Small packing firms and the technical schools that train their staff still lay flat packs into trays by hand. They need a self-contained packaging cell: a delta robot in a guarded cabinet that sees packs arriving on its own belt, picks each one up, turns it and lays it in a tray beside the belt. Other conveyors may join the cell at any side. One fitter with hand tools installs and services it in a dry, sometimes dusty hall. A pack in the grip must not fall at a stop or power cut.

It is a middle-priced machine: cost matters, but downtime matters more. We expect to sell 60 a year.

The maker is a general machine builder with machining, sheet-metal, welding and assembly shops. Outside firms supply castings, forgings, mouldings, stampings, extrusions, printed parts, heat treatment, coatings and electronics.

| Need | Target or limit |
|---|---|
| Payload at the tool flange, gripper included | 3 kg |
| Packs | 100 × 100 to 200 × 200 mm, 6 to 15 mm thick |
| Pace, to a tray 500 mm away | 60 picks a minute |
| Work space | at least 700 mm across, 180 mm high |
| Repeatability | 0.5 mm |
| Belt surface above the floor | 800 to 900 mm |
| Floor space, doors shut | 3.8 × 1.5 m |
| Height | 2.5 m |
| Mass | 1,000 kg |
| Supply | 220 V single phase, 5 kW; air at 5 bar |
| Tool interface | ISO 9409-1-25-4-M4; cups on G1/4 |
| Fitter leaning on the framework | 1,000 N |
| Guarding | no reach to the moving robot |
| Electrical equipment | IEC 60204-1 |

**Design reasoning**

**What one pick a second asks**

A pick lifts 50 mm, crosses 500 mm and drops about 130 mm. At 40 m/s² and no more than 4 m/s, that takes 0.07 + 0.23 + 0.11 = 0.41 s. Out and back is 0.82 s, which leaves 0.18 s for the vacuum.

I estimate 1.9 kg for the head and 0.5 kg for half the rods. With 3 kg of payload, 5.4 kg moves, and 5.4 × 40 = 216 N pushes it sideways.

**The belt beside the robot**

A belt through the middle would leave a strip only 220 mm wide on each side within a 400 mm reach. With the belt's centre 280 mm off the robot's axis, the conveyor ends 100 mm short of that axis and leaves 500 mm of deck within reach.

A 200 mm pack on the 290 mm belt can lie 45 mm off centre, so picks happen up to 325 mm out. A 350 mm work radius gives a 260 mm pick window there, or 0.74 s at 0.35 m/s, which is shorter than one cycle. A 400 mm radius gives 466 mm and 1.3 s. I take 400. Side guides keep smaller packs within the same 45 mm of the belt's centre.

**Arm and rod lengths**

The farthest point is the lower rim of the work space. There a wrist lies 500 mm across and 845 mm below its shoulder, 982 mm away. Arms of 300 and rods of 730 reach 1,030. An arm of 250 with the same rod reaches 980 and falls short. The rods lean sideways by asin(400/730) = 33°; their joints allow 52°.

**Torque at the shoulders**

With the head central, the rods stand 33° off plumb and pull on a 0.27 m lever. The leading arm needs 216 × 0.27 / (1.5 × 0.545) = 71 N m, plus 6 N m to hold up the same 5.4 kg. A 750 W servo of 2.39 N m through a 25:1 planetary gearbox gives 56 N m rated, and the drive limits the peak to 160. At 4 m/s the arm turns at about 460°/s; 720 is available.

Four 0.1 s bursts in each second average 71 × √0.4 = 45 N m, before lifting, weight and the arms' own inertia. Full load at full pace is therefore close to the rating.

The gearbox has a flange output on taper roller bearings, so it carries the arm directly. The arm is milled from 30 mm 6061 bar, pocketed to a 6 mm web, and arches over the elbow's inner spring.

**Joints without play**

Spherical rod eyes hold in every direction, but their wear becomes play. I use open acetal cups on 16 mm hardened balls. Two springs at each end of a rod pair, 38 N each, keep the cups seated, and the pair comes off by hand. The price is that a sideways knock of about 75 N can lift a cup off. The rods are carbon tube with bonded aluminium ends.

**Turning the pack**

A motor on the roof would need a telescopic shaft with two universal joints down to the head. A 100 W motor and gearbox on the platform weigh 0.71 kg but need only a cable. A 3 kg load 200 mm square has 0.02 kg m²; turning it 90° during the crossing takes 2.4 N m, against 3 N m rated.

The spindle has its own two bearings, so side loads stay out of the small gearbox. Vacuum enters between two lip seals. The 80 mm cup holds about 380 N at 0.8 bar. At a friction of 0.5 that resists 175 N sideways, against 120 N from 3 kg. The trade asks for double, so packs over 2 kg need a 100 mm cup: 594 N, or 282 N sideways. It can't seal on a 100 mm pack, so the cell comes with both: the 80 fitted, and the 100 in the box for the same G1/4 thread. The parts list below has only the 80 as yet; the 100 must be added to it. A latching valve and a non-return valve keep the pack held when power fails.

**Seeing the packs first**

A camera inside the cabinet would have the arms crossing its view. Mine stands 2,075 mm upstream on an aluminium profile stand, whose slots let it be adjusted. An encoder of 2,000 lines on a driven roller follows each pack in steps of 0.1 mm. The trigger beam crosses 4 mm above the belt, so it sees a 6 mm pack. The sensor's crossbar leaves 18 mm.

The sensor's head overhangs the belt from 138 mm off its centre. Two folded side guides, 280 mm long, therefore take the packs over at the belt's edge and lead them inward before the camera's picture. Slots let their far ends be set from 137 mm off the centre, for 200 mm packs, to 95 mm, for 100 mm packs.

**A belt driven from below**

A motor at an end roller would stand where the next conveyor joins. Two chain-driven rollers and a take-up roller hang inside the stand instead, leaving both ends with plain 60 mm rollers. Folded guards close the nips, and a windowed guard covers the chain.

**A frame that keeps its calibration**

Bolted corners can slip and move the robot relative to the belt. The cabinet is welded mostly from 100 mm square steel tube. Its 5 mm wall gives an M5 screw six threads, and the 6 mm front and rear deck rails do the same for the conveyor's M6. The side deck rails are only 60 high, to leave taller doors to the electrics.

The robot's pad is welded to its two roof beams and only then milled flat, so that those welds do not warp its face. The bridge is then welded into the frame, and any tilt that this leaves is taken up in calibration.

**Processes for 60 cells**

- Drive housings, 180 a year: sand-cast A356, then milled. A solid block of 160 × 162 × 109 mm weighs 7.6 kg, most of it chips.
- Doors and panels: laser-cut and folded, with no tooling of their own.
- Tool can: printed nylon.
- Motor covers: moulded ABS. At 180 a year the mould must serve for several years.
- Motors, gearboxes, controls, bearings and belt are bought.

**Stopping, cables and hoses**

Cutting torque at once would let the head coast until the brakes close. At a stop the controller brakes it from 4 m/s in 0.1 s. After 0.5 s a relay removes torque from all drives, and only then can the doors unlock.

Cables climb inside a rear post to two plugs on the robot. The drives' bus stands at 220 × 1.414 = 311 V and rises further in braking, so all motor phases use the 500 V plug; encoders and the vacuum hose share the other. The tool's cable and hose are clamped under the base and on one arm, with a free loop between.

**Assembly and service**

The order is frame, electrics, stand, conveyor, camera, robot, roof, band panels, doors and rear cover. Each drive is built on the bench. Rod pairs are hooked to their elbows, then sprung over the head's balls. A 6 mm gauge pin through the arm into the housing sets each arm level for zeroing.

**Check against the brief**

- Payload 3 kg: torque to be worked out, then tested, at the edge of the work. With the head central, peak torque and the grip of the 100 mm cup suffice by calculation.
- Packs: met. 18 mm passes the crossbar. The side guides keep packs off the 7 mm of belt, on the robot's side, that the sensor's head overhangs, and smaller packs within the 45 mm; they must be set to each width of pack.
- 60 picks a minute: to be tested, above all motor heating, once lifting, weight and the arms' inertia are added to the 45 N m, and whether the 100 mm cup, with 1.25³ = 1.95 times the air to draw out, keeps within the 0.18 s.
- Work space: met, 800 mm across, 260 high over the deck and 1,025 − 842 = 183 above the conveyor's rails, against 700 and 180. A ceiling 40 mm lower would leave only 143 there. At this one an arm rises at most 29° above level, of the 47° that it can swing.
- Repeatability: to be tested. Each arcminute of gearbox play moves an elbow 0.09 mm, so the gearbox's order must limit it.
- Belt height: met, 834 mm, within 800 to 900.
- Floor space: met, 3.38 × 1.28 m over the foot plates, of 3.8 × 1.5.
- Height: met, 2.23 m of 2.5.
- Mass: met, under 800 kg of 1,000.
- Supply: met. Motors and the 24 V supply total 2.7 kW at their ratings, which leaves 2.3 of the 5 kW for losses; the air side is laid out for 5 bar.
- Tool interface: met, four M4 on a 25 mm circle, and G1/4 in the cup's holder.
- 1,000 N lean: met by the deck rails, the weakest at 1,000 × 980 / 4 / 27,500 = 9 N/mm² of 235, and, in bending, by the stand's rails, at 1,000 × 620 / 4 / 5,300 = 29 of about 170; the stand's screwed corners are to be tested. The conveyor carries no upright: a sideways push at the top of a 500 mm one would pull 1,000 × 500 / 15 = 33 kN on two M6 screws good for 12 kN each.
- Guarding: missed as yet at the belt's two openings and the cables' gap; strength to be tested, as told below. Left open, the 217 mm band under the doors would let an arm in, and the 100 mm cup can come within 140 mm of the door's face. Folded panels, screwed to the posts from inside, close the band. Over the belt they leave 18 mm. ISO 13857 asks for 120 mm behind a slot of up to 20; the cup keeps √(130² + 590²) − 450 = 154 mm away, and the rods' ends about 130. The cables' gap beside the conveyor, 30 × 60 mm, asks for 200 and has √(460² + 590²) − 493 = 255. But only the software limit keeps these distances, and it is not safety-rated: in a fault the mechanism can reach the panels. Outside each opening over the belt a fixed cover, closed at its sides, must therefore run on for at least 120 mm at the same 18 mm, and the cables' gap must be closed round the cables. Tunnels for other conveyors must be fitted at installation. A tray changed by hand goes through a door, which stops the cell.
- IEC 60204-1: to be tested. The isolator's handle is 607 mm up, of at least 600.
- Pack held at a stop: by calculation, as the head brakes at the working 40 m/s².
- Pack held through a power cut: to be tested, after working out how hard the brakes alone stop the head.
- One fitter with hand tools: not shown. Motors and gearboxes alone put 3 × 7.1 = 21 kg into a robot hung 1.8 m up; a lifting aid must be chosen.
- Other conveyors: shown only at the belt's ends. The other two sides still need panel openings and holes in their deck rails.
- Dusty hall: to be tested. The fan has a filter, but the rods' cups lie open, and their wear in dust must be found.
- Cost: not costed; prices must be gathered before release.

Two more points stay open. The mechanism can reach the doors, and the software limit that prevents it is not safety-rated. Doors, locks and panels must therefore stop the head at full speed and drive force; this has to be worked out, from the head's ½ × 5.4 × (4 × 720 / 460)² = 106 J at the motors' full speed and the locks' 500 N, then tested, and may cost thicker panes, stronger locks and a second lock at the foot of each door, where the head would strike and nothing holds the free corner. The cup also stops 12 mm above the deck, so a thin pack needs a tray with a raised floor or drops the last few millimetres; the buyer must be asked which trays to expect.

The model below has no such belt covers, closed cable gap, thicker panes, stronger locks or second locks yet. I hold its release for these openings, for the doors' strength and for the prices.

design.py (build123d, millimetres) builds the pieces and their assembly, and ends with product, the parts list, where each made piece names the folder of its shop programs. Its other words: bodies: what moves as one, the first standing still; joins: how the copies of a body hold; joints: a tree, each at 0 in the pose drawn; stops: copies that meet at the end of a range; loops: pins that close a linkage; couples: gears, screws, belts and cables; springs: their two ends; cables: drawn only; order: each copy with the way it comes from, and how far; show: about six seconds of the product at work; yearly: how many are made in a year; spec: the ratings, loads, sizes and flows of such a product; drives: what moves each axis; tools: tool points with their payload. Part 1 of 6:

FILE: design.py
"""Vision-guided delta pick-and-place cell: welded cabinet, 3 + 1 axis delta robot, belt conveyor and camera stand."""

import functools
import itertools
import math
from typing import NamedTuple

from build123d import *


X, Y, Z = Vector(1, 0, 0), Vector(0, 1, 0), Vector(0, 0, 1)
FOOT = (Align.CENTER, Align.CENTER, Align.MIN)
HEAD = (Align.CENTER, Align.CENTER, Align.MAX)
SIDES = (-1, 1)
PITCH = {3: 0.5, 4: 0.7, 5: 0.8, 6: 1.0, 8: 1.25, 10: 1.5, 12: 1.75}
CLEAR = {3: 3.4, 4: 4.5, 5: 5.5, 6: 6.6, 8: 9.0, 12: 13.5}
SUNK = {5: 9.5, 6: 11.0, 8: 14.5}  # counterbores for ISO 4762 heads
WASHER = 1.6  # ISO 7089, M6 and M8
EDGE_BREAK = 0.3  # on cut edges that a hand meets, where the piece isn't tumbled


class Bore(NamedTuple):
    """A drilled hole from its mouth along a direction. kind: "clear", "tap" or "ream"; a blind one ends in the drill's point."""
    at: tuple
    along: Vector
    d: float
    depth: float
    kind: str = "clear"
    blind: bool = False
    pitch: float = 0


def ring(radius, count, start=0):
    return [polar(radius, start + 360 * k / count) for k in range(count)]


def turned(point, angle):
    (c, s), (x, y) = polar(1, angle), point
    return x * c - y * s, x * s + y * c


def corners(x, y):
    return [(i * x, j * y) for i in SIDES for j in SIDES]


# ---------------------------------------------------------------- cabinet frame
HEIGHT, HALF = 2000, 590
TUBE, TUBE_WALL, DECK_RAIL_WALL, TUBE_R = 100, 5, 6, 8
INNER = HALF - TUBE
SPAN, POST_AT = 2 * INNER, HALF - TUBE / 2
THIN, SHEET, DECK_T, PLATE_T = 1.52, 1.9, 2.66, 2.28  # stock gauges
FOOT_W, FOOT_T, VENT = 200, 12.7, 6
FRAME_TOP = HEIGHT - SHEET
LINTEL = FRAME_TOP - TUBE
SILL, DECK, SIDE_RAIL_H = 205, 750, 60
BRACE, BRACE_WALL, BRACE_R, BRACE_LEG = 80, 4, 6, 390
BRACE_L = BRACE_LEG * math.sqrt(2) - BRACE
BEAM_H, BEAM_Y, BEAM_Z = 120, 150, 1869  # roof beams
SADDLE_X, SADDLE_W, SADDLE_H, SADDLE_PITCH = -417, 52, 42, 74  # they carry the loom under the beams
PAD_D, PAD_T, PAD_STOCK, PAD_BORE, PAD_SLOT = 420, 15, 15.88, 150, 2
PAD_CLAMPS = corners(180, 40)  # screws through these holes hold the welded pad on the mill
PROP, PROP_WALL, PROP_Y, PROP_X, PROP_BOND_Z = 40, 5, 430, -20, 690
PROP_L = DECK - SILL - SHEET
FLOOR_HALF, DECK_HALF, POST_PLAY = 535, 580, 0.5
RISER_D, RISER_IN, RISER_ZS = 50, 12, (560, 1800)  # cable ways into the posts
ROOF_SCREW_X, ROOF_GLAND_X, ROOF_WAY_D = 300, 390, 16
DECK_WAY, DECK_WAY_D = (-465, -440), 40

# ---------------------------------------------------------------- doors and panels
GAP, RELIEF = 3, 1.5
DOOR_W, DOOR_H, DOOR_D = INNER - 1.5 * GAP, 925, 18
DOOR_X, DOOR_Z = (DOOR_W + GAP) / 2, LINTEL - GAP - DOOR_H / 2
WINDOW_W, WINDOW_H, WINDOW_R, WINDOW_X = 305, 760, 22, -16
PANE_LAP, PANE_T = 15, 3
PULL_W, PULL_H, PULL_X, PULL_CUT = 36, 112, 204, (30, 104)
HINGE_Y, HINGE_L, HINGE_T, HINGE_PITCH, HINGE_OPEN = 324, 50, 4, 30, 180
HINGE_REACH, STAND_HINGE_REACH = 15, 21.5
CLINCH_HOLE = {4: 5.4, 5: 6.4, 6: 8.7}
STIFFENER, STIFFENER_X, STIFFENER_L = (30, 15, 1.5, 3), 170, DOOR_H - 8  # width, depth, wall and corner of the tube behind each latch stile
SCREEN_W, SCREEN_H, SCREEN_AT, SCREEN_CUT = 370, 300, (-38, -28), (340, 270)
SCREEN_SCREWS = [(SCREEN_AT[0] + x, SCREEN_AT[1] + y) for x, y in corners(120, 143)]
BUTTON_HOLE = 22.5  # IEC 60947-5-1
BUTTONS = [(-153 + 52 * k, 204) for k in range(4)]
SCREEN_OPEN, STAY_PIVOT, STAY_PIN = 100, (220, 30), (160, 70)  # the screen door's stay, from the hinge line and the door's face
STAY_W, STAY_T, STAY_PIN_D, STAY_PIN_L, STAY_PITCH = 18, 3, 8, 12, 28
LOCK_W, LOCK_H, LOCK_PITCH, LOCK_SLOT = 75, 15, 56, (20, 4, 24)  # a flat guard lock over each leaf, and its slot's width, height and depth
TONGUE_X, TONGUE_DEEP, TONGUE_PITCH, TONGUE_FOOT, TONGUE = 206, 11, 22, 6, (14, 2, 20)  # the door's key to that lock
LOCK_X, LOCK_IN = DOOR_X - TONGUE_X, DOOR_D + LOCK_W / 2
CLIPS = [(-205, 330), (-180, 330)]
LOW_DOOR_D, PIVOT_T, PIVOT_PIN = 12, 2.5, 4
LOW_OPENING = DECK - SIDE_RAIL_H - SILL
WELD_PLAY, SAWN_PLAY = 1.5, 0.6  # for what goes into a welded opening, and between sawn profiles
LOW_DOOR_H = LOW_OPENING - 2 * PIVOT_T - WELD_PLAY
PIVOT_IN, PIVOT_DEEP, PIVOT_SCREWS = 10, 7, (30, 45)  # concealed pin hinges
MULLION_W, MULLION_T = 50, 4
LATCH_W, LATCH_H, LATCH_DROP, LATCH_HOLE, LOW_LATCH_X = 30, 104, 34, 16.3, DOOR_X - 70
CAM_T, CAM_Z, CAM_W, CAM_KEY, LOW_CAM_L, STAND_CAM_L = 4.76, 16.2, 24, (8, 6, 2.4), 62, 96
CAM_WASHER = (4.3, 12, 1.6)  # DIN 7349, M4: it spans the cam's keyed hole
CAM_RAMP = (6.5, 3)  # along both edges, to draw a door in that stands ajar
PANEL_D, PANEL_HOLE_DEEP = 30, 20
BAND_FOOT, BAND_TOP, BAND_SCREW_ZS, BAND_CABLE_TOP = DECK + DECK_T, DOOR_Z - DOOR_H / 2 - GAP, (865, 940), 813  # panels between the deck and the doors
FRONT_OPENING = DECK - TUBE - SILL
FAN_PANEL_W = 470
FAN_PANEL_X, FAN_PANEL_SCREW, FAN_PANEL_SCREW_ZS = FAN_PANEL_W / 2 - INNER, 165, (410, 610)
FRONT_PANEL_W = SPAN - FAN_PANEL_W - WELD_PLAY
FAN_AT, FAN_PITCH, FAN_BORE = (-125, 127), 105, 116  # 120 mm fan
FAN_PANEL_HOLES = [(-60, -136), (-116, -27)]
COVER_LAP, COVER_SCREW_XS = 25, (-400, 0, 400)
MAINS_AT, AIR_AT, ISOLATOR_AT, BOND_AT = (330, 150), (400, 150), (330, -180), (250, 150)  # the isolator stands at the height of IEC 60204-1
REGULATOR_AT, REGULATOR_PITCH = (440, 10), 52
LOUVRES = [(-250 + 90 * i, -150 + 14 * j) for i in range(3) for j in range(8)]
LOUVRE = (75, 6)
TOWER_AT, TOWER_PITCH = (-555, -525), 36
VALVE_AT, VALVE_PITCH, HOSE_WAY, HOSE_WAY_D = (55, -455), 40, (-195, -455), 25

# ---------------------------------------------------------------- delta robot
SHOULDER_R, SHOULDER_Z, ARM, ROD, ROD_GAP, WRIST_R = 160, 1735, 300, 730, 100, 60
ARM_ANGLES, DROOP = (0, 120, 240), 7
SWING = (-47, 99)  # from level, downward positive
ELBOW_R, ELBOW_Z = SHOULDER_R + polar(ARM, DROOP)[0], SHOULDER_Z - polar(ARM, DROOP)[1]
WRIST_Z = ELBOW_Z - math.sqrt(ROD ** 2 - (ELBOW_R - WRIST_R) ** 2)
RATIO, TOOL_RATIO = 25, 10
WORK_R, WORK_ZS = 400, (765, 1025)  # the controller keeps the cup's lip inside this cylinder, in jogging too
# Along each shoulder's axis, from the arm's middle plane
ARM_T, HUB_R, TIP_R, ARM_RIM, ARM_WEB = 30, 40, 15, 4, 6
ARCH_AT, ARCH_R, ARCH_NECK = (232, 57), 60, 25  # the arm arches over the elbow's inner spring, which clears it with all three arms fully raised
ARM_POCKETS, ARM_POCKET_R = ((52, 90), (110, 205)), 7  # from and to
FLANGE_D, FLANGE_Z, FLANGE_BOLTS = 63, 12, ring(25, 8)  # ISO 9409-1-50, with eight places; the first is the dowel
ARM_BORE, ARM_SINK, ROD_TIES = 25, 7, (140, 285)
DOWEL_L, FLANGE_DOWEL, HOUSING_DOWEL = 20, 8, 10  # ISO 2338, 6 across, and how deep it sits in the gearbox's flange and in the housing
SLIP_DOWEL_D = 5.99  # the flange's is h8: it slides in by hand, so that no press loads the gearbox's bearings, and the arm's blind slot shuts it in
DOWEL_SLOT = (6.02, 1)  # width and travel: a dowel in it sets the angle only, whatever its distance from the pilot or the other dowel
ARM_BACK = ARCH_AT[1] - ARCH_R - ARCH_NECK
ARM_TIE_AT, ARM_TIE_HOLE = (ARCH_AT[0], ARM_BACK + ARCH_NECK / 2), 4  # the tie goes through the arm, so it cannot creep
TOOL_LEAD, HOSE = 7, 6
TOOL_POLES, TOOL_TAIL = (-10, 8), 4  # where the tool's cable leaves the power socket, and the diameter of its encoder's tail
GRIP, GRIP_PITCH, GRIP_SCREW, GRIP_SQUEEZE, GRIP_FLARE = (18, 40, 8), 9, 14, 0.4, (1, 4)  # half of a clamp for the tool's cable and hose
ARM_GRIP_AT, GRIP_FROM, GRIP_ANGLE, GRIP_OUT = (100, -6), (-6, -28), 215, 68  # one is on the arm's rib, one under the base beside the signal socket
ZERO_PIN, ZERO_PIN_D = (66, -16), 6  # a gauge pin through arm and housing sets the arm level, and the encoder is zeroed there
SEAT_Z, SEAT_D, SEAT_BOLTS, SEAT_WALL = 49, 95, ring(54.5, 8, 22.5), 14  # size 90 flange gearbox
RIM_Z = 158
HOUSING_W, HOUSING_TOP, HOUSING_KNEE, HOUSING_LOW, HOUSING_KEEL = 160, 87, -10, -75, 90
HOUSING_WALL, HOUSING_ROOF, HOUSING_R, HOUSING_DRAFT = 10, 20, 16, 1.5
HOUSING_L = RIM_Z - SEAT_Z
HOUSING_BOLTS = [(x, HOUSING_L / 2 + z) for x, z in corners(50, 30)]
HOUSING_DOWELS = [(s * 50, HOUSING_L / 2) for s in SIDES]
HOUSING_WAY, HOUSING_WAY_D = (25, 60), 32  # passes the motor's plug
COVER_L, COVER_WALL, COVER_TAPER, COVER_SCREWS = 190, 3, 4, [(-75, 0), (75, 0), (0, -70)]
COVER_FOOT, COVER_FOOT_IN, FLUTE, FLUTE_LEAN = 4, 0.5, (10, 17), 0.5
COVER_EDGE, COVER_CORNER = 11, COVER_WALL / 2  # radii: outside on its end and bevels, and inside along the flutes
COVER_BEVEL = ((112, 78), (69, 130))  # across a top corner, and along the cover: so it draws straight off past the frame's braces
COVER_VENT, COVER_VENTS = (56, 4), [(0, s * y) for s in SIDES for y in (13, 23, 33, 43)]
ADAPTER_Z, ADAPTER_L, ADAPTER_W, ADAPTER_CORNER, ADAPTER_BORE = 135, 40, 84, 8, 50
ADAPTER_BOLTS, ADAPTER_SINK, CLAMP_X, CLAMP_Z = ring(32, 4), 10, 14.5, 163
MOTOR_Z, MOTOR_PILOT, MOTOR_BOLTS = ADAPTER_Z + ADAPTER_L, 70, ring(45, 4, 45)  # 80 mm servo flange
BASE_Z = SHOULDER_Z + HOUSING_TOP
BASE_T, BASE_SINK = BEAM_Z - PAD_T - BASE_Z, 9
BASE_LOBE = [(185, -75, 20), (185, 40, 12), (246, 40, 8), (246, 164, 12)]
BASE_BOLTS, BASE_SPOT, BASE_DOWELS, BASE_DOWEL = ring(170, 3, 90), (25, 2.5), ring(140, 3, 70)[1:], 18
BASE_POCKET, BASE_POCKET_D, BASE_POCKET_DEEP = (122, -22), 100, 22
BASE_TOP = BASE_Z + BASE_T
PLUG_YS, PLUG_WINDOW, PLUG_SCREWS = (26, -26), (62, 34, 7), corners(41.5, 16)  # two heavy-duty connectors of size 10B
PLUG_FLANGE, HOOD_Z, HOOD_ENTRY = 4, 29, (-60, 0, 58)
BALL_D, STUD_OUT, STUD_THREAD, STUD_NECK, STUD_COLLAR, STUD_FLATS = 16, 22, 14, 8, 13, 11
BAR_L, BAR_D, BAR_COLLAR = ROD_GAP - 2 * STUD_OUT, 18, 22
BOND_PLAY = 0.03  # for retaining compound
# The rim stops just short of the ball's equator: with 75 N of spring on it, a cup stays on up to 1270 N along its rod, which the drives' peak torque loads with 1100 N.
CUP_D, CUP_RIM, CUP_BACK, CUP_PRESS, CUP_PLAY, CUP_HOLE = 19, 0.4, 9.5, 0.09, 0.06, 5
END_R, END_SHANK, END_NECK, END_L, END_SPIGOT = 15, 16, 34, 72, 28
END_FLATS = ((24, CUP_RIM), (32, -4))  # how far along the rod, and how high: the second clears the stud's collar when the rod leans
ROD_D, ROD_BORE = 16, 14
PIN_AT, PIN_D, PIN_L, SPRING_OFF = 63, 5, 46, 14.5
HOOK_D, HOOK_L, HOOK_BORE, HOOK_GROOVE = 10, 12, 5.1, (8, 2)  # the roller that carries a spring's hook
CLIP_Z, CLIP_GROOVE, CLIP_T = SPRING_OFF + HOOK_L / 2 + 0.2, 4, 0.7  # DIN 6799
SPRING_D, SPRING_WIRE, SPRING_COILS = 12, 1.6, 38  # 38 N as fitted and 58 N with the pair sprung open over the wrist's balls
SPRING_FREE = (SPRING_COILS + 1) * SPRING_WIRE + 2 * (SPRING_D - 2 * SPRING_WIRE)  # both lengths are taken inside the hooks
SPRING_L = ROD_GAP + HOOK_GROOVE[0]  # the hooks bear on the far sides of the rollers
PLATFORM_T, LUG_IN, LUG_OUT = 16, 50, 68
TOOL_WELL, TOOL_PILOT, TOOL_BOLTS = 44, 26, ring(17, 4, 45)  # size 40 gearbox
CONE_BOLTS, CAN_BOLTS = ring(27, 3), ring(43, 3, 60)
CAN_D, CAN_H, CAN_WALL, CAN_WAY, CAN_WAY_D, TOOL_PLUG = 72, 107, 2, (-9, -22.5), 15, (-10, -24, 96)
CAN_BOSS, CAN_BOSS_ROOM = 21, 17.5  # flat seats for the grommet
CONE_D, CONE_NOSE, CONE_END, CONE_PILOT, PORT_Z, PORT_ANGLE = 64, 36, -58, 2, -42, 300
CONE_TOP = CONE_PILOT - PLATFORM_T / 2
BEARING_GRIP, SLIP = 0.01, 0.03  # shafts k5 to m5 and seats N7; the play of a pilot
RUN_OUT = (0.6, 2)  # for the grinding wheel at a shoulder: off the diameter, and its width
# The spindle runs in bearings of its own and floats on the gearbox's keyed shaft
UPPER_BEARING, LOWER_BEARING, SPINDLE_BEARING_W, UPPER_BEARING_Z, END_PLAY = (17, 30), (20, 32), 7, -19, 0.1  # 6903 and 6804
LIP_SEAL, LIP_SEAL_ZS, CHAMBER_D, TRACK_D = (20, 28, 4), (-32, -46.5), 22, 19.95  # the seals' places are their floors; the lower bearing passes over their track
CIRCLIP_GROOVE, CIRCLIP_T = 16.2, 1  # DIN 471
TOOL_SHAFT, TOOL_SHAFT_END, KEY_W, KEY_OUT = 10, -23, 3, 6.2  # DIN 6885
WRIST_FLANGE_D, WRIST_FLANGE_T, WRIST_FLANGE_Z, WRIST_PILOT = 31.5, 12, -72, (16, 4)  # ISO 9409-1-25-4-M4
WRIST_BOLTS, WRIST_DOWEL = ring(12.5, 4, 45), (12.5, 0)
HOLDER_D, HOLDER_T, HOLDER_FLATS, HOLDER_NECK, HOLDER_END, HOLDER_PLAY, SEAL_GAP, DUCT_D = 33, 6, 27, 17.5, -90, 0.1, 1.15, 5
CUP_THREAD, CUP_PITCH, TOOL_TIP = 13.16, 1.337, -125  # G1/4

# ---------------------------------------------------------------- profiles, stand and conveyor
PROFILE, PROFILE_R, CORE_D = 40, 3, 6.8
SLOT_W, SLOT_LIP, SLOT_ROOM, SLOT_DEEP = 8.2, 2.5, 16.4, 10  # 8 mm T-slot
KEY_WAY = 6.5
LINE_X, STAND_W, STAND_D, STAND_Y = -280, 600, 700, -1930
STAND_LOW, STAND_TOP = 90, 1490
CROSS_L, SIDE_L = STAND_W - 2 * PROFILE, STAND_D - 2 * PROFILE
LOW_RING, DECK_RING, BEARER_Z, GUARD_Z, TIE_Z, TOP_RING = 110, 702, 742, 850, 1142, 1470
STAND_OPENING = DECK_RING - LOW_RING - PROFILE
STAND_DOOR_W, STAND_DOOR_H, STAND_HINGE_Y = SIDE_L - 2 * GAP, STAND_OPENING - 2 * GAP, 182
STAND_LATCH_X, STAND_PANEL_SCREW = SIDE_L / 2 - 90, 190
CASTOR_ANGLE = -32
CAMERA_X, CAMERA_Y, CAMERA_Z, HANGER_XS, HANGER_L = -268, -2075, 1358, (-450, -315), 100
CAMERA_BAR, CAMERA_BAR_X, CAMERA_BAR_Z, CAMERA_PITCH = (270, 35, 8), -335, 1375, 20
BRACKET_LEG, BRACKET_W, BRACKET_T = 45, 28, 5
RAIL_W, RAIL_H, RAIL_Z, RAIL_SLOT, RAIL_PORT, RAIL_L, RAIL_Y = 30, 80, 802, 16, 25, 3210, -950
LANE = 300
RAIL_X = (LANE + RAIL_W) / 2
ROLLER_D, ROLLER_L, ROLLER_BORE, ROLLER_CROWN = 60, 296, 44, (0.3, 40)
BELT_W, BELT_T = 290, 2
BED_W, BED_L, BED_GROOVE = LANE + 7.2, RAIL_L / 2 - 0.5, 4
TIE_D, TIE_YS = 24, (-1550, -780, 0, 780, 1550)
BLOCK_L, BLOCK_CORNER, BLOCK_SLOT, BLOCK_SLOT_END, BLOCK_SINK, AXLE_OUT = 85, 7, 20.2, 47, 20, 40
JOURNAL, BEARING_D, BEARING_W, AXLE_D = 20, 47, 14, 24  # 6204
JOURNAL_FIT, BEARING_SEAT = JOURNAL + BEARING_GRIP, BEARING_D - BEARING_GRIP
FIXED_SEAT, FLOATING_SEAT = (BEARING_SEAT, BEARING_W), (BEARING_D + BEARING_GRIP, BEARING_W + 1)  # on the chain's side, and opposite
DRIVE_Y, DRIVE_PITCH, TAKE_UP, MOTOR_DROP = -2065, 2 * (ROLLER_D + BELT_T), 80, 175  # the two lower axes
DRIVE_Z = RAIL_Z - ROLLER_D - BELT_T
CHEEK_T, CHEEK_BOLTS = 18, [(s * 85, RAIL_Z - RAIL_SLOT - DRIVE_Z) for s in SIDES]
CHEEK_W, CHEEK_TOP, DRIVE_PLATE_H = 210, 60, 300
DRIVE_PLATE_Y = CHEEK_TOP - DRIVE_PLATE_H / 2
# Two guards between the side plates shut in all three rollers
NIP_GAP, NIP_OUT, NIP_LOW, NIP_LIP = 4, 100, -127, 12
NIP_TOP, NIP_SHOULDER, NIP_FLOOR = ROLLER_D / 2 - NIP_GAP, RAIL_Z - RAIL_H / 2 - DRIVE_Z - GAP, NIP_OUT - 1
NIP_TAB, NIP_TAB_TOP, NIP_SCREW_IN, NIP_SCREW_YS = 36, -32, 24, (-80, -112)
NIP_SCREWS = [(s * (NIP_OUT - NIP_SCREW_IN), y) for s in SIDES for y in NIP_SCREW_YS]
BEARING_PLATE = [(CHEEK_W / 2, CHEEK_TOP, 6), (-CHEEK_W / 2, CHEEK_TOP, 6), (-CHEEK_W / 2, NIP_LOW - GAP, 6), (CHEEK_W / 2, NIP_LOW - GAP, 6)]
CHEEK_LIP, TAKE_UP_SLOT, TAKE_UP_MIDDLE, GEARHEAD_BOSS, CHEEK_BOND = 41, (33, 9), -78, 44, (-50, -55)
GEARHEAD_OFFSET, GEARHEAD_BOLTS, GEARHEAD_SINK = 18, corners(36.75, 36.75), 8.5  # 90 mm gear motor
CHAIN_TRAVEL, CHAIN_SPARE = 8, 2  # the motor's slots, and how far their middle lies below its place
GUARD_FACE, GUARD_LAP, GUARD_OPENING, GUARD_PANE = 53, 4, (160, 268), (206, 292)
GUARD = (CHEEK_W + 2 * THIN + SAWN_PLAY, DRIVE_PLATE_H + 2 * THIN + SAWN_PLAY, GUARD_FACE - GUARD_LAP)
GUARD_SCREW, GUARD_SCREW_Z, GUARD_PANE_SCREWS = 115, 10, corners(92, 130)
ENCODER_BOLTS = ring(36, 2, 60)
STUB_SEAT = RAIL_X + RAIL_W / 2 - ROLLER_L / 2
STUB_END, STUB_FLAT, TEETH_Z, SET_SCREW_Z = 78, 56, 56, 70
CHAIN_PITCH, TEETH, TOOTH_W, LINKS = 9.525, 18, 5.3, 70  # ISO 06B
SPROCKET_R = TEETH * CHAIN_PITCH / (2 * math.pi)
GUIDE, GUIDE_Y, GUIDE_SCREW, GUIDE_SLOT, GUIDE_SLOT_W = (80, 280, 6), -2400, 100, (20, 70), 8  # width, length and drop of a side guide
GUIDE_ENDS = (145, 137)  # from the belt's centre to the guide's first and last end, as set for 200 mm packs
CROSSBAR, CROSSBAR_Y, SPACER_T, SENSOR_X, SENSOR_PITCH = (360, 40, 8), -2015, 10, 105, 64
SENSOR_HEAD, BEAM_AT = (11, 14), (143.5, -2043, RAIL_Z + 36)  # its beam crosses the whole belt 4 above it, just before the crossbar
SPEED_BOX_AT, SPEED_BODY, SPEED_PITCH = (-468, -2450, 719), (52, 80), 90
SPEED_PLATE_W, SPEED_PLATE_YS, SPEED_SPARE, SPEED_LEG_X, SPEED_LEG = 60, (-50, 62), (0, 56), -36, 42
SOCKET_Z, SOCKET_PITCH = 560, 140
DUCT, DUCT_L, DUCT_Y = 40, 900, -1080
RISER_DUCT, RISER_DUCT_L, RAIL_TIE_YS = 30, 745, (-1632, -1930, -2110)
CONDUIT_D, CONDUIT_BORE, CONDUIT_RIB, CONDUIT_RIBS, CONDUIT_END = 21, 17, 9, 60, -1630
LEAD_TIE_YS, SPARE_BRACKET_Y = (-2085, -2165), -790
BRACKET_HOLE = 32

# ---------------------------------------------------------------- electrics
BACK_W, BACK_H, BACK_Z = 900, 420, 430
BACK_BOLTS = corners(PROP_Y, 190)
DRIVE_XS, DRIVE_ROW, DRIVE_SCREW = (-350, -275, -200, -125), 115, 80
CONTROL_AT, CONTROL_SCREW = (70, 125), 108
BOARD_AT, BOARD_W, BOARD_H, BOARD_T, BOARD_UP = (255, 100), 100, 90, 1.6, 10
BOARD_HOLES = corners(BOARD_W / 2 - 5, BOARD_H / 2 - 5)
BOARD_PLUGS = {"supply": (-43, 4), "control": (-35, -38), "roof": (7, -38), "brake 1": (-34, 36), "brake 2": (-12, 36), "brake 3": (10, 36),
               "release": (28, 36), "brake feed": (39, 22)}  # pin 1 of each
CONTROL_PORTS = range(-80, 81, 20)
CEE_D, CEE_AT = 70, (-200, 900)
DIN_L, DIN_AT, DIN_SCREW = 760, (45, -105), 345
MODULES = {"Breaker": (-290, 36, 84, 72), "Mains filter": (-215, 60, 100, 62), "Contactor": (-135, 45, 78, 86), "Supply breaker": (-85, 18, 84, 72),
           "Safety relay": (-25, 45, 100, 112), "Delay relay": (25, 22.5, 100, 112), "Terminal block": (130, 124, 56, 42), "Belt contactor": (235, 45, 78, 86),
           "Power supply": (385, 63, 125, 114)}  # x, width, height, depth
# The ducts run above and below the DIN rail, and end short of the power supply: it stands free at the fan's end, with room for its air and its clip.
WIRE_DUCT, WIRE_DUCT_X, WIRE_DUCT_YS, WIRE_DUCT_SCREW = (660, 40, 80), -50, {1: -19, -1: -190}, 300
RELEASE_AT, RELEASE_PITCH = (-325, BEAM_Y), 64  # the button that frees the brakes hangs under a roof beam, within reach of the head

# ---------------------------------------------------------------- holes of the sawn pieces
HINGE_ZS = [DOOR_Z + i * HINGE_Y + j * HINGE_PITCH / 2 for i, j in corners(1, 1)]
HINGE_OFF = TUBE / 2 + GAP / 2 - HINGE_REACH
POST_L = FRAME_TOP - FOOT_T
POST_HOLES = ([Bore((HINGE_OFF, -TUBE / 2, z - FOOT_T), Y, 5, TUBE_WALL, "tap") for z in HINGE_ZS]
              + [Bore((-TUBE / 2, HINGE_OFF, z - FOOT_T), X, 5, TUBE_WALL, "tap") for z in HINGE_ZS]
              + [Bore((TUBE / 2, RISER_IN, z - FOOT_T), -X, RISER_D, TUBE_WALL) for z in RISER_ZS]
              + [Bore((TUBE / 2, PANEL_HOLE_DEEP - TUBE / 2, z - FOOT_T), -X, 5, TUBE_WALL, "tap") for z in BAND_SCREW_ZS]
              + [Bore((PANEL_HOLE_DEEP - TUBE / 2, TUBE / 2, z - FOOT_T), -Y, 5, TUBE_WALL, "tap") for z in BAND_SCREW_ZS])
FRONT_POST_HOLES = (POST_HOLES + [Bore((x, -TUBE / 2, z - FOOT_T), Y, 10, TUBE_WALL) for x, z in ((-22, 746), (34, 631))]
                    + [Bore((TUBE / 2, PANEL_HOLE_DEEP - TUBE / 2, z - FOOT_T), -X, 5, TUBE_WALL, "tap") for z in FAN_PANEL_SCREW_ZS])
# Rails lie along x, with -y the cabinet's outside.
PIVOT_X = INNER - GAP - PIVOT_IN
PANEL_SCREW_XS = [FAN_PANEL_X + s * FAN_PANEL_SCREW for s in SIDES]
TOP_RAIL_HOLES = ([Bore((s * ROOF_SCREW_X, 0, TUBE / 2), -Z, 5, TUBE_WALL, "tap") for s in SIDES]
                  + [Bore((x + dx, LOCK_IN - TUBE / 2, -TUBE / 2), Z, 4, TUBE_WALL, "tap") for x, dx in corners(LOCK_X, LOCK_PITCH / 2)]
                  + [Bore((GAP / 2 + STAY_PIN[0] - INNER, STAY_PIN[1] - TUBE / 2, -TUBE / 2), Z, 6, TUBE_WALL, "tap")]
                  + [Bore((ROOF_GLAND_X, 0, TUBE / 2), -Z, 12, TUBE_WALL, "tap", pitch=1.5), Bore((ROOF_GLAND_X, 0, -TUBE / 2), Z, ROOF_WAY_D, TUBE_WALL)])
BASE_RAIL_HOLES = ([Bore((s * PIVOT_X, deep - TUBE / 2, TUBE / 2), -Z, 4, TUBE_WALL, "tap") for s in SIDES for deep in PIVOT_SCREWS]
                   + [Bore((x, PANEL_HOLE_DEEP - TUBE / 2, TUBE / 2), -Z, 5, TUBE_WALL, "tap") for x in PANEL_SCREW_XS])
SIDE_RAIL_HOLES = [Bore((s * PIVOT_X, deep - TUBE / 2, -SIDE_RAIL_H / 2), Z, 4, TUBE_WALL, "tap") for s in SIDES for deep in PIVOT_SCREWS]
BRACKET_Z = RAIL_Z - RAIL_H / 2 - BRACKET_HOLE - (DECK - TUBE / 2)
FRONT_RAIL_HOLES = ([Bore((LINE_X + s * RAIL_X, -TUBE / 2, BRACKET_Z), Y, 6, DECK_RAIL_WALL, "tap") for s in SIDES]
                    + [Bore((x, PANEL_HOLE_DEEP - TUBE / 2, -TUBE / 2), Z, 5, DECK_RAIL_WALL, "tap") for x in PANEL_SCREW_XS])
REAR_SCREW_IN = 15
REAR_BASE_HOLES = [Bore((x, -TUBE / 2, TUBE / 2 - REAR_SCREW_IN), Y, 5, TUBE_WALL, "tap") for x in COVER_SCREW_XS]
REAR_RAIL_HOLES = ([Bore((-LINE_X + s * RAIL_X, -TUBE / 2, BRACKET_Z), Y, 6, DECK_RAIL_WALL, "tap") for s in SIDES]
                   + [Bore((x, -TUBE / 2, REAR_SCREW_IN - TUBE / 2), Y, 5, DECK_RAIL_WALL, "tap") for x in COVER_SCREW_XS])
BRACE_HOLES = [Bore((0, -BRACE / 2, 0), Y, VENT, BRACE_WALL)]
BEAM_HOLES = [Bore((x + s * pitch / 2, 0, -BEAM_H / 2), Z, 5, TUBE_WALL, "tap") for x, pitch in ((SADDLE_X, SADDLE_PITCH), (RELEASE_AT[0], RELEASE_PITCH)) for s in SIDES]
PROP_HOLES = [Bore((-PROP / 2, 0, z - SILL - SHEET), X, d, PROP_WALL, "tap") for z, d in (*[(BACK_Z + y, 5) for _, y in BACK_BOLTS[:2]], (PROP_BOND_Z, 4))]


def tapped_ends(length, blind=False):
    return [Bore((0, 0, s * length / 2), -s * Z, 8, 22, "tap", blind) for s in SIDES]


def key_way(z, along):
    """The hole through a profile's core by which a key reaches a screw's head in the far slot."""
    return Bore(tuple(Z * z - along * (PROFILE / 2 - SLOT_DEEP)), along, KEY_WAY, PROFILE - 2 * SLOT_DEEP)


STAND_POST_L = STAND_TOP - STAND_LOW
STAND_MID = (STAND_TOP + STAND_LOW) / 2
CROSS_ZS, SIDE_ZS = (LOW_RING, DECK_RING, BEARER_Z, TIE_Z, TOP_RING), (LOW_RING, DECK_RING, GUARD_Z, TOP_RING)
STAND_POST_HOLES = ([key_way(z - STAND_MID, X) for z in CROSS_ZS] + [key_way(z - STAND_MID, Y) for z in SIDE_ZS]
                    + [Bore((0, 0, -STAND_POST_L / 2), Z, 8, 15, "tap")])
TOP_SIDE_HOLES = tapped_ends(SIDE_L) + [key_way(CAMERA_Y - STAND_Y, X)]
RAIL_HOLES = ([Bore((SLOT_DEEP - RAIL_W / 2, RAIL_SLOT, y), X, KEY_WAY, RAIL_W - 2 * SLOT_DEEP) for y in TIE_YS]
              + [Bore((0, j * RAIL_PORT, i * RAIL_L / 2), -i * Z, 6, 18, "tap") for i, j in corners(1, 1)])
CAMERA_BAR_HOLES = ([Bore((x - CAMERA_BAR_X, 0, CAMERA_BAR[2]), -Z, CLEAR[6], CAMERA_BAR[2]) for x in HANGER_XS]
                    + [Bore((CAMERA_X - CAMERA_BAR_X + s * CAMERA_PITCH / 2, 0, CAMERA_BAR[2]), -Z, CLEAR[4], CAMERA_BAR[2]) for s in SIDES])
CROSSBAR_HOLES = ([Bore((s * RAIL_X, 0, CROSSBAR[2]), -Z, CLEAR[6], CROSSBAR[2]) for s in SIDES]
                  + [Bore((SENSOR_X + s * SENSOR_PITCH / 2, 0, CROSSBAR[2]), -Z, 4, CROSSBAR[2], "tap") for s in SIDES])
SPACER_HOLES = [Bore((0, 0, SPACER_T), -Z, CLEAR[6], SPACER_T)]


# ================================================================ features that many pieces share
def pilot(b):
    """The drill that goes before a tap or reamer, and how far it runs on in a blind hole."""
    pitch = (b.pitch or PITCH[b.d]) if b.kind == "tap" else 0
    return (round(b.d - pitch + 0.01, 1), 3 * pitch) if pitch else (b.d - 0.2, 1.5) if b.kind == "ream" else (b.d, 0)


def drill(bores):
    """Cuts the holes from the part being built; threads are plain, at the major diameter."""
    cutters = []
    for b in bores:
        (d, under), mouth = pilot(b), Plane(b.at, z_dir=b.along)
        cutters.append(Solid.make_cylinder(b.d / 2, b.depth, mouth))
        if b.blind:
            cutters += [Solid.make_cylinder(d / 2, b.depth + under, mouth), Solid.make_cone(d / 2, 0, 0.3 * d, mouth.offset(b.depth + under))]
    if cutters:
        add(cutters, mode=Mode.SUBTRACT)


def corner(before, point, after):
    """A corner as a list of one point, or rounded to its radius as the three points of an arc."""
    p, r = Vector(*point[:2]), point[2] if len(point) > 2 else 0
    if not r:
        return [p]
    u, v = (Vector(*before[:2]) - p).normalized(), (Vector(*after[:2]) - p).normalized()
    half = math.acos(u.dot(v)) / 2
    return [p + u * r / math.tan(half), p + (u + v).normalized() * (r / math.sin(half) - r), p + v * r / math.tan(half)]


def outline(points):
    """A face through (x, y) or (x, y, corner radius) points."""
    turns, edges = [corner(points[k - 1], p, points[(k + 1) % len(points)]) for k, p in enumerate(points)], []
    for turn, following in zip(turns, turns[1:] + turns[:1]):
        if len(turn) == 3:
            edges.append(Edge.make_three_point_arc(*turn))
        if (following[0] - turn[-1]).length > 1e-6:
            edges.append(Edge.make_line(turn[-1], following[0]))
    return Face(Wire(edges))


def spin(points, mode=Mode.ADD):
    """Revolves (radius, z) or (radius, z, corner radius) points about z."""
    revolve(Plane.XZ * outline(points), Axis.Z, mode=mode)


def prism(face, low, high, plane=Plane.XY, mode=Mode.ADD):
    extrude(plane.offset(low) * face, amount=high - low, dir=plane.z_dir, mode=mode)


def rounded(width, height, radius, at=(0, 0)):
    return outline([(at[0] + x * width / 2, at[1] + y * height / 2, radius) for x, y in ((1, 1), (-1, 1), (-1, -1), (1, -1))])


def rod(d, low, high, places=((0, 0),), mode=Mode.ADD):
    with Locations(*[(x, y, low) for x, y in places]):
        Cylinder(d / 2, high - low, align=FOOT, mode=mode)


def bore(d, low, high, places=((0, 0),)):
    rod(d, low, high, places, Mode.SUBTRACT)


def block(width, height, low, high, places=((0, 0),), mode=Mode.ADD):
    with Locations(*[(x, y, low) for x, y in places]):
        Box(width, height, high - low, align=FOOT, mode=mode)


def notch(width, height, low, high, places=((0, 0),)):
    block(width, height, low, high, places, Mode.SUBTRACT)


def groove(d, low, high):
    spin([(d / 2, low), (d, low), (d, high), (d / 2, high)], Mode.SUBTRACT)


def break_edges(part, heights, openings=()):
    """Chamfers the outline of the part's flat faces at those heights, and the openings in them that have one of those centres."""
    faces = [f for f in part.faces().filter_by(Plane.XY) if any(abs(f.center().Z - z) < 1e-6 for z in heights)]
    holes = [w for f in faces for w in f.inner_wires() if any(math.dist(tuple(w.bounding_box().center())[:2], at) < 0.1 for at in openings)]
    chamfer([edge for wire in [f.outer_wire() for f in faces] + holes for edge in wire.edges()], EDGE_BREAK)


def slot(width, travel, at, angle=90):
    """A slot, along y unless it is turned, in which something of that width moves so far."""
    with BuildSketch() as face:
        with Locations(at):
            SlotCenterToCenter(travel, width, rotation=angle)
    return face.sketch


def hexagon(flats):
    return outline(ring(flats / math.sqrt(3), 6))


def octagon(width, corner):
    return [turned(p, a) for a in (0, 90, 180, 270) for p in ((width / 2, width / 2 - corner), (width / 2 - corner, width / 2))]


def tube(width, height, wall, radius, low, high, holes=(), plane=Plane.XY):
    with BuildPart() as part:
        prism(rounded(width, height, radius), low, high, plane)
        prism(rounded(width - 2 * wall, height - 2 * wall, radius - wall), low, high, plane, Mode.SUBTRACT)
        drill(holes)
    return part.part


def rail(holes, height=TUBE, wall=TUBE_WALL):
    return tube(TUBE, height, wall, TUBE_R, -INNER, INNER, holes, Plane.YZ)


def fold(width, height, depth):
    """A sheet with its outer face on z = 0 and four flanges folded up at a radius of one thickness; the corners are relieved."""
    t = THIN
    for span, run, plane in ((width, height, Plane.XZ), (height, width, Plane.YZ)):
        a, reach = span / 2, run / 2 - 2 * t - RELIEF
        prism(outline([(-a, depth), (-a, 0, 2 * t), (a, 0, 2 * t), (a, depth), (a - t, depth), (a - t, t, t), (t - a, t, t), (t - a, depth)]), -reach, reach, plane)


def hinge_holes(width, reach, spread):
    return [(-width / 2 - GAP / 2 + reach, i * spread + j * HINGE_PITCH / 2) for i, j in corners(1, 1)]


def post_notched(half):
    n = INNER - POST_PLAY
    return [(*turned(p[:2], a), p[2]) for a in (0, 90, 180, 270) for p in ((half, n, 2), (n, n, 3), (n, half, 2))]


def t_slot(at, angle):
    """The corners of a T-slot whose mouth lies at that point and opens toward that angle, counter-clockwise round the profile."""
    half = [(0, SLOT_W / 2, 0.5), (-SLOT_LIP, SLOT_W / 2, 0.4), (-SLOT_LIP, SLOT_ROOM / 2, 0.5), (-SLOT_LIP - 3.3, SLOT_ROOM / 2, 0.5), (-SLOT_DEEP, 4, 0.5)]
    points = [(x, -y, r) for x, y, r in half] + half[::-1]
    return [(at[0] + turned(p[:2], angle)[0], at[1] + turned(p[:2], angle)[1], p[2]) for p in points]


@functools.cache
def profile_section():
    """40 x 40 with four slots, four corner voids, and a core at the tap size of M8."""
    h = PROFILE / 2
    with BuildSketch() as section:
        add(outline([p for a in (0, 90, 180, 270) for p in (*t_slot(polar(h, a), a), (*turned((h, h), a), PROFILE_R))]))
        Circle(CORE_D / 2, mode=Mode.SUBTRACT)
        with Locations(*corners(14.1, 14.1)):
            RectangleRounded(7.4, 7.4, 1.2, mode=Mode.SUBTRACT)
    return section.sketch


@functools.cache
def rail_section():
    """30 x 80 with six slots, two screw ports at the tap size of M6, and on +x a groove for the slider bed."""
    w, h, bed = RAIL_W / 2, RAIL_H / 2, ROLLER_D / 2
    groove = [(w, bed - SHEET), (w - BED_GROOVE, bed - SHEET), (w - BED_GROOVE, bed + 0.4), (w, bed + 0.4)]
    with BuildSketch() as section:
        add(outline([*t_slot((w, -RAIL_SLOT), 0), *t_slot((w, RAIL_SLOT), 0), *groove, (w, h, 2), *t_slot((0, h), 90), (-w, h, 2),
                     *t_slot((-w, RAIL_SLOT), 180), *t_slot((-w, -RAIL_SLOT), 180), (-w, -h, 2), *t_slot((0, -h), 270), (w, -h, 2)]))
        with Locations((0, RAIL_PORT), (0, -RAIL_PORT)):
            Circle(2.5, mode=Mode.SUBTRACT)
        RectangleRounded(25, 10.6, 1.5, mode=Mode.SUBTRACT)
        with Locations((0, 13), (0, -13)):
            RectangleRounded(5, 10, 1.5, mode=Mode.SUBTRACT)
    return section.sketch


def profile(length, holes=(), section=profile_section):
    with BuildPart() as part:
        prism(section(), -length / 2, length / 2)
        drill(holes)
    return part.part


def open_profile(length, holes=()):
    """A profile with an end that lies open to the hand; the edges of both saw cuts are broken."""
    with BuildPart() as part:
        add(profile(length, holes))
        low, *_, high = part.edges().group_by(Axis.Z)
        chamfer(low + high, EDGE_BREAK)
    return part.part


def flat_bar(size, holes):
    with BuildPart() as part:
        Box(*size, align=FOOT)
        drill(holes)
    return part.part


def wrap(wheels, offset=0.0):
    """The path round (x, y, radius) wheels, counter-clockwise, as (on, middle, off) for each; a wheel outside the loop has a negative radius."""
    normals = []
    for (x0, y0, r0), (x1, y1, r1) in zip(wheels, wheels[1:] + wheels[:1]):
        normals.append(math.degrees(math.atan2(y1 - y0, x1 - x0) - math.acos((r0 - r1) / math.hypot(x1 - x0, y1 - y0))))
    arcs = []
    for k, (x, y, r) in enumerate(wheels):
        on, off = normals[k - 1], normals[k]
        sweep = (off - on) % 360 if r > 0 else -((on - off) % 360)
        arcs.append([(x + polar(r + offset, on + f * sweep)[0], y + polar(r + offset, on + f * sweep)[1]) for f in (0, 0.5, 1)])
    return arcs


def wrap_line(wheels, offset=0.0):
    arcs = wrap(wheels, offset)
    with BuildLine() as line:
        for arc, following in zip(arcs, arcs[1:] + arcs[:1]):
            ThreePointArc(*arc)
            Line(arc[2], following[0])
    return line.wire()


def band(wheels, thickness):
    return Face(wrap_line(wheels, thickness / 2), [wrap_line(wheels, -thickness / 2)])


# ================================================================ cabinet frame: S235 tube, welded
def make_foot_plate():
    with BuildPart() as part:
        prism(rounded(FOOT_W, FOOT_W, 6), 0, FOOT_T)
        bore(20, 0, FOOT_T)  # drains the post
    return part.part


def make_post():
    return tube(TUBE, TUBE, TUBE_WALL, TUBE_R, 0, POST_L, POST_HOLES)


def make_front_post():
    return tube(TUBE, TUBE, TUBE_WALL, TUBE_R, 0, POST_L, FRONT_POST_HOLES)


def make_base_rail():
    return rail(BASE_RAIL_HOLES)


def make_rear_base_rail():
    return rail(REAR_BASE_HOLES)


def make_front_deck_rail():
    return rail(FRONT_RAIL_HOLES, wall=DECK_RAIL_WALL)


def make_rear_deck_rail():
    return rail(REAR_RAIL_HOLES, wall=DECK_RAIL_WALL)


def make_side_deck_rail():
    return rail(SIDE_RAIL_HOLES, SIDE_RAIL_H)


def make_top_rail():
    return rail(TOP_RAIL_HOLES)


def make_roof_beam():
    return rail(BEAM_HOLES, BEAM_H)


def make_brace():
    a, b = BRACE_L / 2, BRACE / 2
    with BuildPart() as part:
        add(tube(BRACE, BRACE, BRACE_WALL, BRACE_R, -a - BRACE, a + BRACE, BRACE_HOLES, Plane.YZ))
        prism(outline([(BRACE - a, -BRACE), (a - BRACE, -BRACE), (a + BRACE, BRACE), (-a - BRACE, BRACE)]), -b - 1, b + 1, mode=Mode.INTERSECT)
    return part.part


def make_deck_prop():
    return tube(PROP, PROP, PROP_WALL, BRACE_R, 0, PROP_L, PROP_HOLES)


def make_mullion():
    with BuildPart() as part:
        block(MULLION_W, MULLION_T, 0, LOW_OPENING)
    return part.part


PAD_HOLES = [Bore((*p, 0), Z, 12, PAD_T, "tap") for p in BASE_BOLTS] + [Bore((*BASE_DOWELS[0], 0), Z, 8, PAD_T, "ream")]
PAD_CLAMP_HOLES = [Bore((*p, PAD_T), -Z, CLEAR[6], PAD_STOCK) for p in PAD_CLAMPS]


def pad_slot():
    """For the second dowel; it points at the first."""
    (x0, y0), (x1, y1) = BASE_DOWELS
    return slot(8.02, PAD_SLOT, (x1, y1), math.degrees(math.atan2(y1 - y0, x1 - x0)))


def make_robot_pad():
    with BuildPart() as part:
        rod(PAD_D, 0, PAD_T)
        bore(PAD_BORE, 0, PAD_T)
        drill(PAD_HOLES + PAD_CLAMP_HOLES)
        prism(pad_slot(), 0, PAD_T, mode=Mode.SUBTRACT)
    return part.part


def make_floor_sheet():
    with BuildPart() as part:
        prism(outline(post_notched(FLOOR_HALF)), 0, SHEET)
    return part.part


def make_deck_sheet():
    with BuildPart() as part:
        prism(outline(post_notched(DECK_HALF)), 0, DECK_T)
        bore(DECK_WAY_D, 0, DECK_T, [DECK_WAY])
        break_edges(part, [DECK_T])
    return part.part


ROOF_SCREWS = [turned((s * ROOF_SCREW_X, -POST_AT), a) for a in (0, 90, 180, 270) for s in SIDES]
ROOF_GLAND = turned((ROOF_GLAND_X, -POST_AT), 270)
TOWER_SCREWS = [(TOWER_AT[0] + s * TOWER_PITCH / 2, TOWER_AT[1]) for s in SIDES]
VALVE_SCREWS = [(VALVE_AT[0], VALVE_AT[1] + s * VALVE_PITCH / 2) for s in SIDES]

def roof_blank():
    with BuildPart() as part:
        prism(rounded(2 * HALF, 2 * HALF, TUBE_R), 0, SHEET)
        bore(CLEAR[5], 0, SHEET, ROOF_SCREWS)
        bore(CLEAR[4], 0, SHEET, TOWER_SCREWS)
        bore(CLINCH_HOLE[4], 0, SHEET, VALVE_SCREWS)
        bore(12.5, 0, SHEET, [ROOF_GLAND])
        bore(HOSE_WAY_D, 0, SHEET, [HOSE_WAY])
    return part.part


def make_roof_sheet():
    with BuildPart() as part:
        add(roof_blank())
        break_edges(part, (0, SHEET))
    return part.part


# ================================================================ doors and panels: x toward the latch, y down, z inward
TONGUE_HOLES = [Bore((TONGUE_X + i * TONGUE_PITCH / 2, j * DOOR_H / 2, TONGUE_DEEP), -j * Y, CLEAR[4], THIN) for i, j in corners(1, 1)]  # in both flanges, for either hand


HINGE_X = -(DOOR_W + GAP) / 2
STAY_HOLES = [Bore((HINGE_X + STAY_PIVOT[0] + s * STAY_PITCH / 2, -DOOR_H / 2, TONGUE_DEEP), Y, CLEAR[4], THIN) for s in SIDES]


def window_pan():
    with BuildPart() as part:
        fold(DOOR_W, DOOR_H, DOOR_D)
        prism(rounded(WINDOW_W, WINDOW_H, WINDOW_R, (WINDOW_X, 0)), 0, THIN, mode=Mode.SUBTRACT)
        prism(rounded(*PULL_CUT, 1, (PULL_X, 0)), 0, THIN, mode=Mode.SUBTRACT)
        bore(CLINCH_HOLE[5], 0, THIN, hinge_holes(DOOR_W, HINGE_REACH, HINGE_Y))
        drill(TONGUE_HOLES)
    return part.part


def make_window_door():
    with BuildPart() as part:
        add(window_pan())
        front = part.faces().filter_by(Plane.XY).sort_by(Axis.Z)[0]
        chamfer(front.inner_wires().sort_by(SortBy.LENGTH)[-1].edges(), EDGE_BREAK)  # round the window; the pane covers its inner edge
    return part.part


def make_screen_door():
    with BuildPart() as part:
        fold(DOOR_W, DOOR_H, DOOR_D)
        prism(rounded(*SCREEN_CUT, 3, SCREEN_AT), 0, THIN, mode=Mode.SUBTRACT)
        prism(rounded(*PULL_CUT, 1, (PULL_X, 0)), 0, THIN, mode=Mode.SUBTRACT)
        bore(CLINCH_HOLE[5], 0, THIN, hinge_holes(DOOR_W, HINGE_REACH, HINGE_Y))
        bore(CLEAR[4], 0, THIN, SCREEN_SCREWS)
        bore(BUTTON_HOLE, 0, THIN, BUTTONS)
        drill(TONGUE_HOLES + STAY_HOLES)
    return part.part


def make_door_stiffener():
    return tube(*STIFFENER, -STIFFENER_L / 2, STIFFENER_L / 2)


def make_pane():
    with BuildPart() as part:
        prism(rounded(WINDOW_W + 2 * PANE_LAP, WINDOW_H + 2 * PANE_LAP, WINDOW_R), 0, PANE_T)
    return part.part


LOW_PIVOT_HOLES = [Bore((PIVOT_IN - DOOR_W / 2, s * LOW_DOOR_H / 2, PIVOT_DEEP), -s * Y, PIVOT_PIN + 0.2, THIN) for s in SIDES]


def make_lower_door():
    with BuildPart() as part:
        fold(DOOR_W, LOW_DOOR_H, LOW_DOOR_D)
        bore(LATCH_HOLE, 0, THIN, [(LOW_LATCH_X, -LATCH_DROP)])
        bore(CLEAR[4], 0, THIN, [(LOW_LATCH_X, LATCH_DROP)])
        drill(LOW_PIVOT_HOLES)
    return part.part


def make_right_lower_door():
    with BuildPart() as part:
        add(make_lower_door())
        mirror(about=Plane.XZ, mode=Mode.REPLACE)
    return part.part


def make_stand_door():
    with BuildPart() as part:
        fold(STAND_DOOR_W, STAND_DOOR_H, LOW_DOOR_D)
        bore(CLINCH_HOLE[5], 0, THIN, hinge_holes(STAND_DOOR_W, STAND_HINGE_REACH, STAND_HINGE_Y))
        bore(LATCH_HOLE, 0, THIN, [(STAND_LATCH_X, -LATCH_DROP)])
        bore(CLEAR[4], 0, THIN, [(STAND_LATCH_X, LATCH_DROP)])
    return part.part


def cam_blank(length):
    with BuildPart() as part:
        prism(rounded(length + CAM_W / 2, CAM_W, 6, (length / 2 - CAM_W / 4, 0)), 0, CAM_T)
        prism(rounded(CAM_KEY[0] + 0.2, CAM_KEY[1] + 0.2, 1), 0, CAM_T, mode=Mode.SUBTRACT)
    return part.part


def cam_plate(length):
    with BuildPart() as part:
        add(cam_blank(length))
        for s in SIDES:
            prism(outline([(s * (CAM_W / 2 - CAM_RAMP[0]), 0), (s * CAM_W / 2, 0), (s * CAM_W / 2, CAM_RAMP[1])]), -CAM_W, length, Plane.YZ, Mode.SUBTRACT)
    return part.part


def make_door_cam():
    return cam_plate(LOW_CAM_L)


def make_stand_cam():
    return cam_plate(STAND_CAM_L)


FAN_PANEL = (FAN_PANEL_W, FRONT_OPENING - WASHER, PANEL_D)  # washers pack the gap at its top screws
FRONT_PANEL = (FRONT_PANEL_W, FRONT_OPENING, PANEL_D)
SIDE_PANEL = (SPAN, LOW_OPENING, PANEL_D)
STAND_END_PANEL = (CROSS_L - SAWN_PLAY, STAND_OPENING - SAWN_PLAY, PANEL_D)
STAND_SIDE_PANEL = (SIDE_L - SAWN_PLAY, STAND_OPENING - SAWN_PLAY, PANEL_D)
FAN_SCREWS = [(FAN_AT[0] + x, FAN_AT[1] + y) for x, y in corners(FAN_PITCH / 2, FAN_PITCH / 2)]
FAN_FLANGE_HOLES = ([Bore((i * FAN_PANEL_SCREW, j * FAN_PANEL[1] / 2, PANEL_HOLE_DEEP), -j * Y, CLEAR[6], THIN) for i, j in corners(1, 1)]
                    + [Bore((-FAN_PANEL_W / 2, SILL + FAN_PANEL[1] / 2 - z, PANEL_HOLE_DEEP), X, CLEAR[6], THIN) for z in FAN_PANEL_SCREW_ZS])


def stand_flange_holes(size):
    return [Bore((i * size[0] / 2, j * STAND_PANEL_SCREW, PANEL_HOLE_DEEP), -i * X, CLEAR[5], THIN) for i, j in corners(1, 1)]


def panel(size, holes=()):
    with BuildPart() as part:
        fold(*size)
        drill(holes)
    return part.part


def make_fan_panel():
    with BuildPart() as part:
        fold(*FAN_PANEL)
        bore(FAN_BORE, 0, THIN, [FAN_AT])
        bore(CLEAR[4], 0, THIN, FAN_SCREWS)
        bore(CLEAR[6], 0, THIN, FAN_PANEL_HOLES)
        drill(FAN_FLANGE_HOLES)
    return part.part


def make_front_panel():
    return panel(FRONT_PANEL)


def make_side_panel():
    return panel(SIDE_PANEL)


BAND_PANEL, BAND_Z = (SPAN - WASHER, BAND_TOP - BAND_FOOT, PANEL_D), (BAND_TOP + BAND_FOOT) / 2  # washers pack the gap at its right end
BAND_HOLES = [Bore((i * BAND_PANEL[0] / 2, BAND_Z - z, PANEL_HOLE_DEEP), -i * X, CLEAR[6], THIN) for i in SIDES for z in BAND_SCREW_ZS]


def make_band_panel():
    return panel(BAND_PANEL, BAND_HOLES)


def cut_band_panel(*ways):
    """Open at its foot for what passes under it: (from, to, top) along its side of the cabinet."""
    with BuildPart() as part:
        add(make_band_panel())
        for a, b, top in ways:
            high, low = BAND_Z - top, BAND_PANEL[1] / 2 + 10
            prism(rounded(b - a, low - high, 3, ((a + b + WASHER) / 2, (high + low) / 2)), 0, PANEL_D, mode=Mode.SUBTRACT)
    return part.part


def over_conveyor(middle):
    """It leaves 18 above the belt, as the crossbar does."""
    return middle - AXLE_HALF - 2, middle + AXLE_HALF + 2, RAIL_Z + RAIL_H / 2 + SPACER_T


def make_infeed_band_panel():
    """The line's cables pass between the conveyor and the post."""
    return cut_band_panel(over_conveyor(LINE_X), (-INNER - 5, LINE_X - AXLE_HALF + 5, BAND_CABLE_TOP))


def make_outfeed_band_panel():
    return cut_band_panel(over_conveyor(-LINE_X))


REGULATOR_SCREWS = [(REGULATOR_AT[0] + s * REGULATOR_PITCH / 2, REGULATOR_AT[1]) for s in SIDES]
REAR_HOLES = [(MAINS_AT, 20.5), (AIR_AT, 12.5), (ISOLATOR_AT, BUTTON_HOLE), (BOND_AT, CLEAR[4]), *[(at, CLINCH_HOLE[4]) for at in REGULATOR_SCREWS]]
REAR_SCREWS = [(x, s * (FRONT_OPENING / 2 + REAR_SCREW_IN)) for x in COVER_SCREW_XS for s in SIDES]


def rear_blank():
    with BuildPart() as part:
        prism(rounded(SPAN + 2 * COVER_LAP, FRONT_OPENING + 2 * COVER_LAP, 6), 0, SHEET)
        bore(CLEAR[5], 0, SHEET, REAR_SCREWS)
        for at, d in REAR_HOLES:
            bore(d, 0, SHEET, [at])
        with BuildSketch():
            with Locations(*LOUVRES):
                SlotOverall(*LOUVRE)
        extrude(amount=SHEET, mode=Mode.SUBTRACT)
    return part.part


def make_rear_cover():
    with BuildPart() as part:
        add(rear_blank())
        break_edges(part, (0, SHEET), LOUVRES)
    return part.part


def make_stand_end_panel():
    return panel(STAND_END_PANEL, stand_flange_holes(STAND_END_PANEL))


def make_stand_side_panel():
    return panel(STAND_SIDE_PANEL, stand_flange_holes(STAND_SIDE_PANEL))


# ================================================================ electrics
DRIVE_SCREWS = [(x, DRIVE_ROW + s * DRIVE_SCREW) for x in DRIVE_XS for s in SIDES]
CONTROL_SCREWS = [(CONTROL_AT[0] + s * CONTROL_SCREW, CONTROL_AT[1]) for s in SIDES]
DIN_SCREWS = [(DIN_AT[0] + s * DIN_SCREW, DIN_AT[1]) for s in (-1, 0, 1)]
EARTH_AT, MAIN_EARTH_AT = (-400, -90), (-400, -130)
DUCT_SCREWS = [(WIRE_DUCT_X + s * WIRE_DUCT_SCREW, y) for y in WIRE_DUCT_YS.values() for s in (-1, 0, 1)]
STANDOFFS = [(BOARD_AT[0] + x, BOARD_AT[1] + y) for x, y in BOARD_HOLES]
BACK_NUTS = DRIVE_SCREWS + CONTROL_SCREWS + DIN_SCREWS + DUCT_SCREWS + [EARTH_AT, MAIN_EARTH_AT]


def make_back_plate():
    with BuildPart() as part:
        prism(rounded(BACK_W, BACK_H, 5), 0, PLATE_T)
        bore(CLEAR[6], 0, PLATE_T, BACK_BOLTS)
        bore(4.2, 0, PLATE_T, STANDOFFS)
        bore(CLINCH_HOLE[4], 0, PLATE_T, BACK_NUTS)
    return part.part
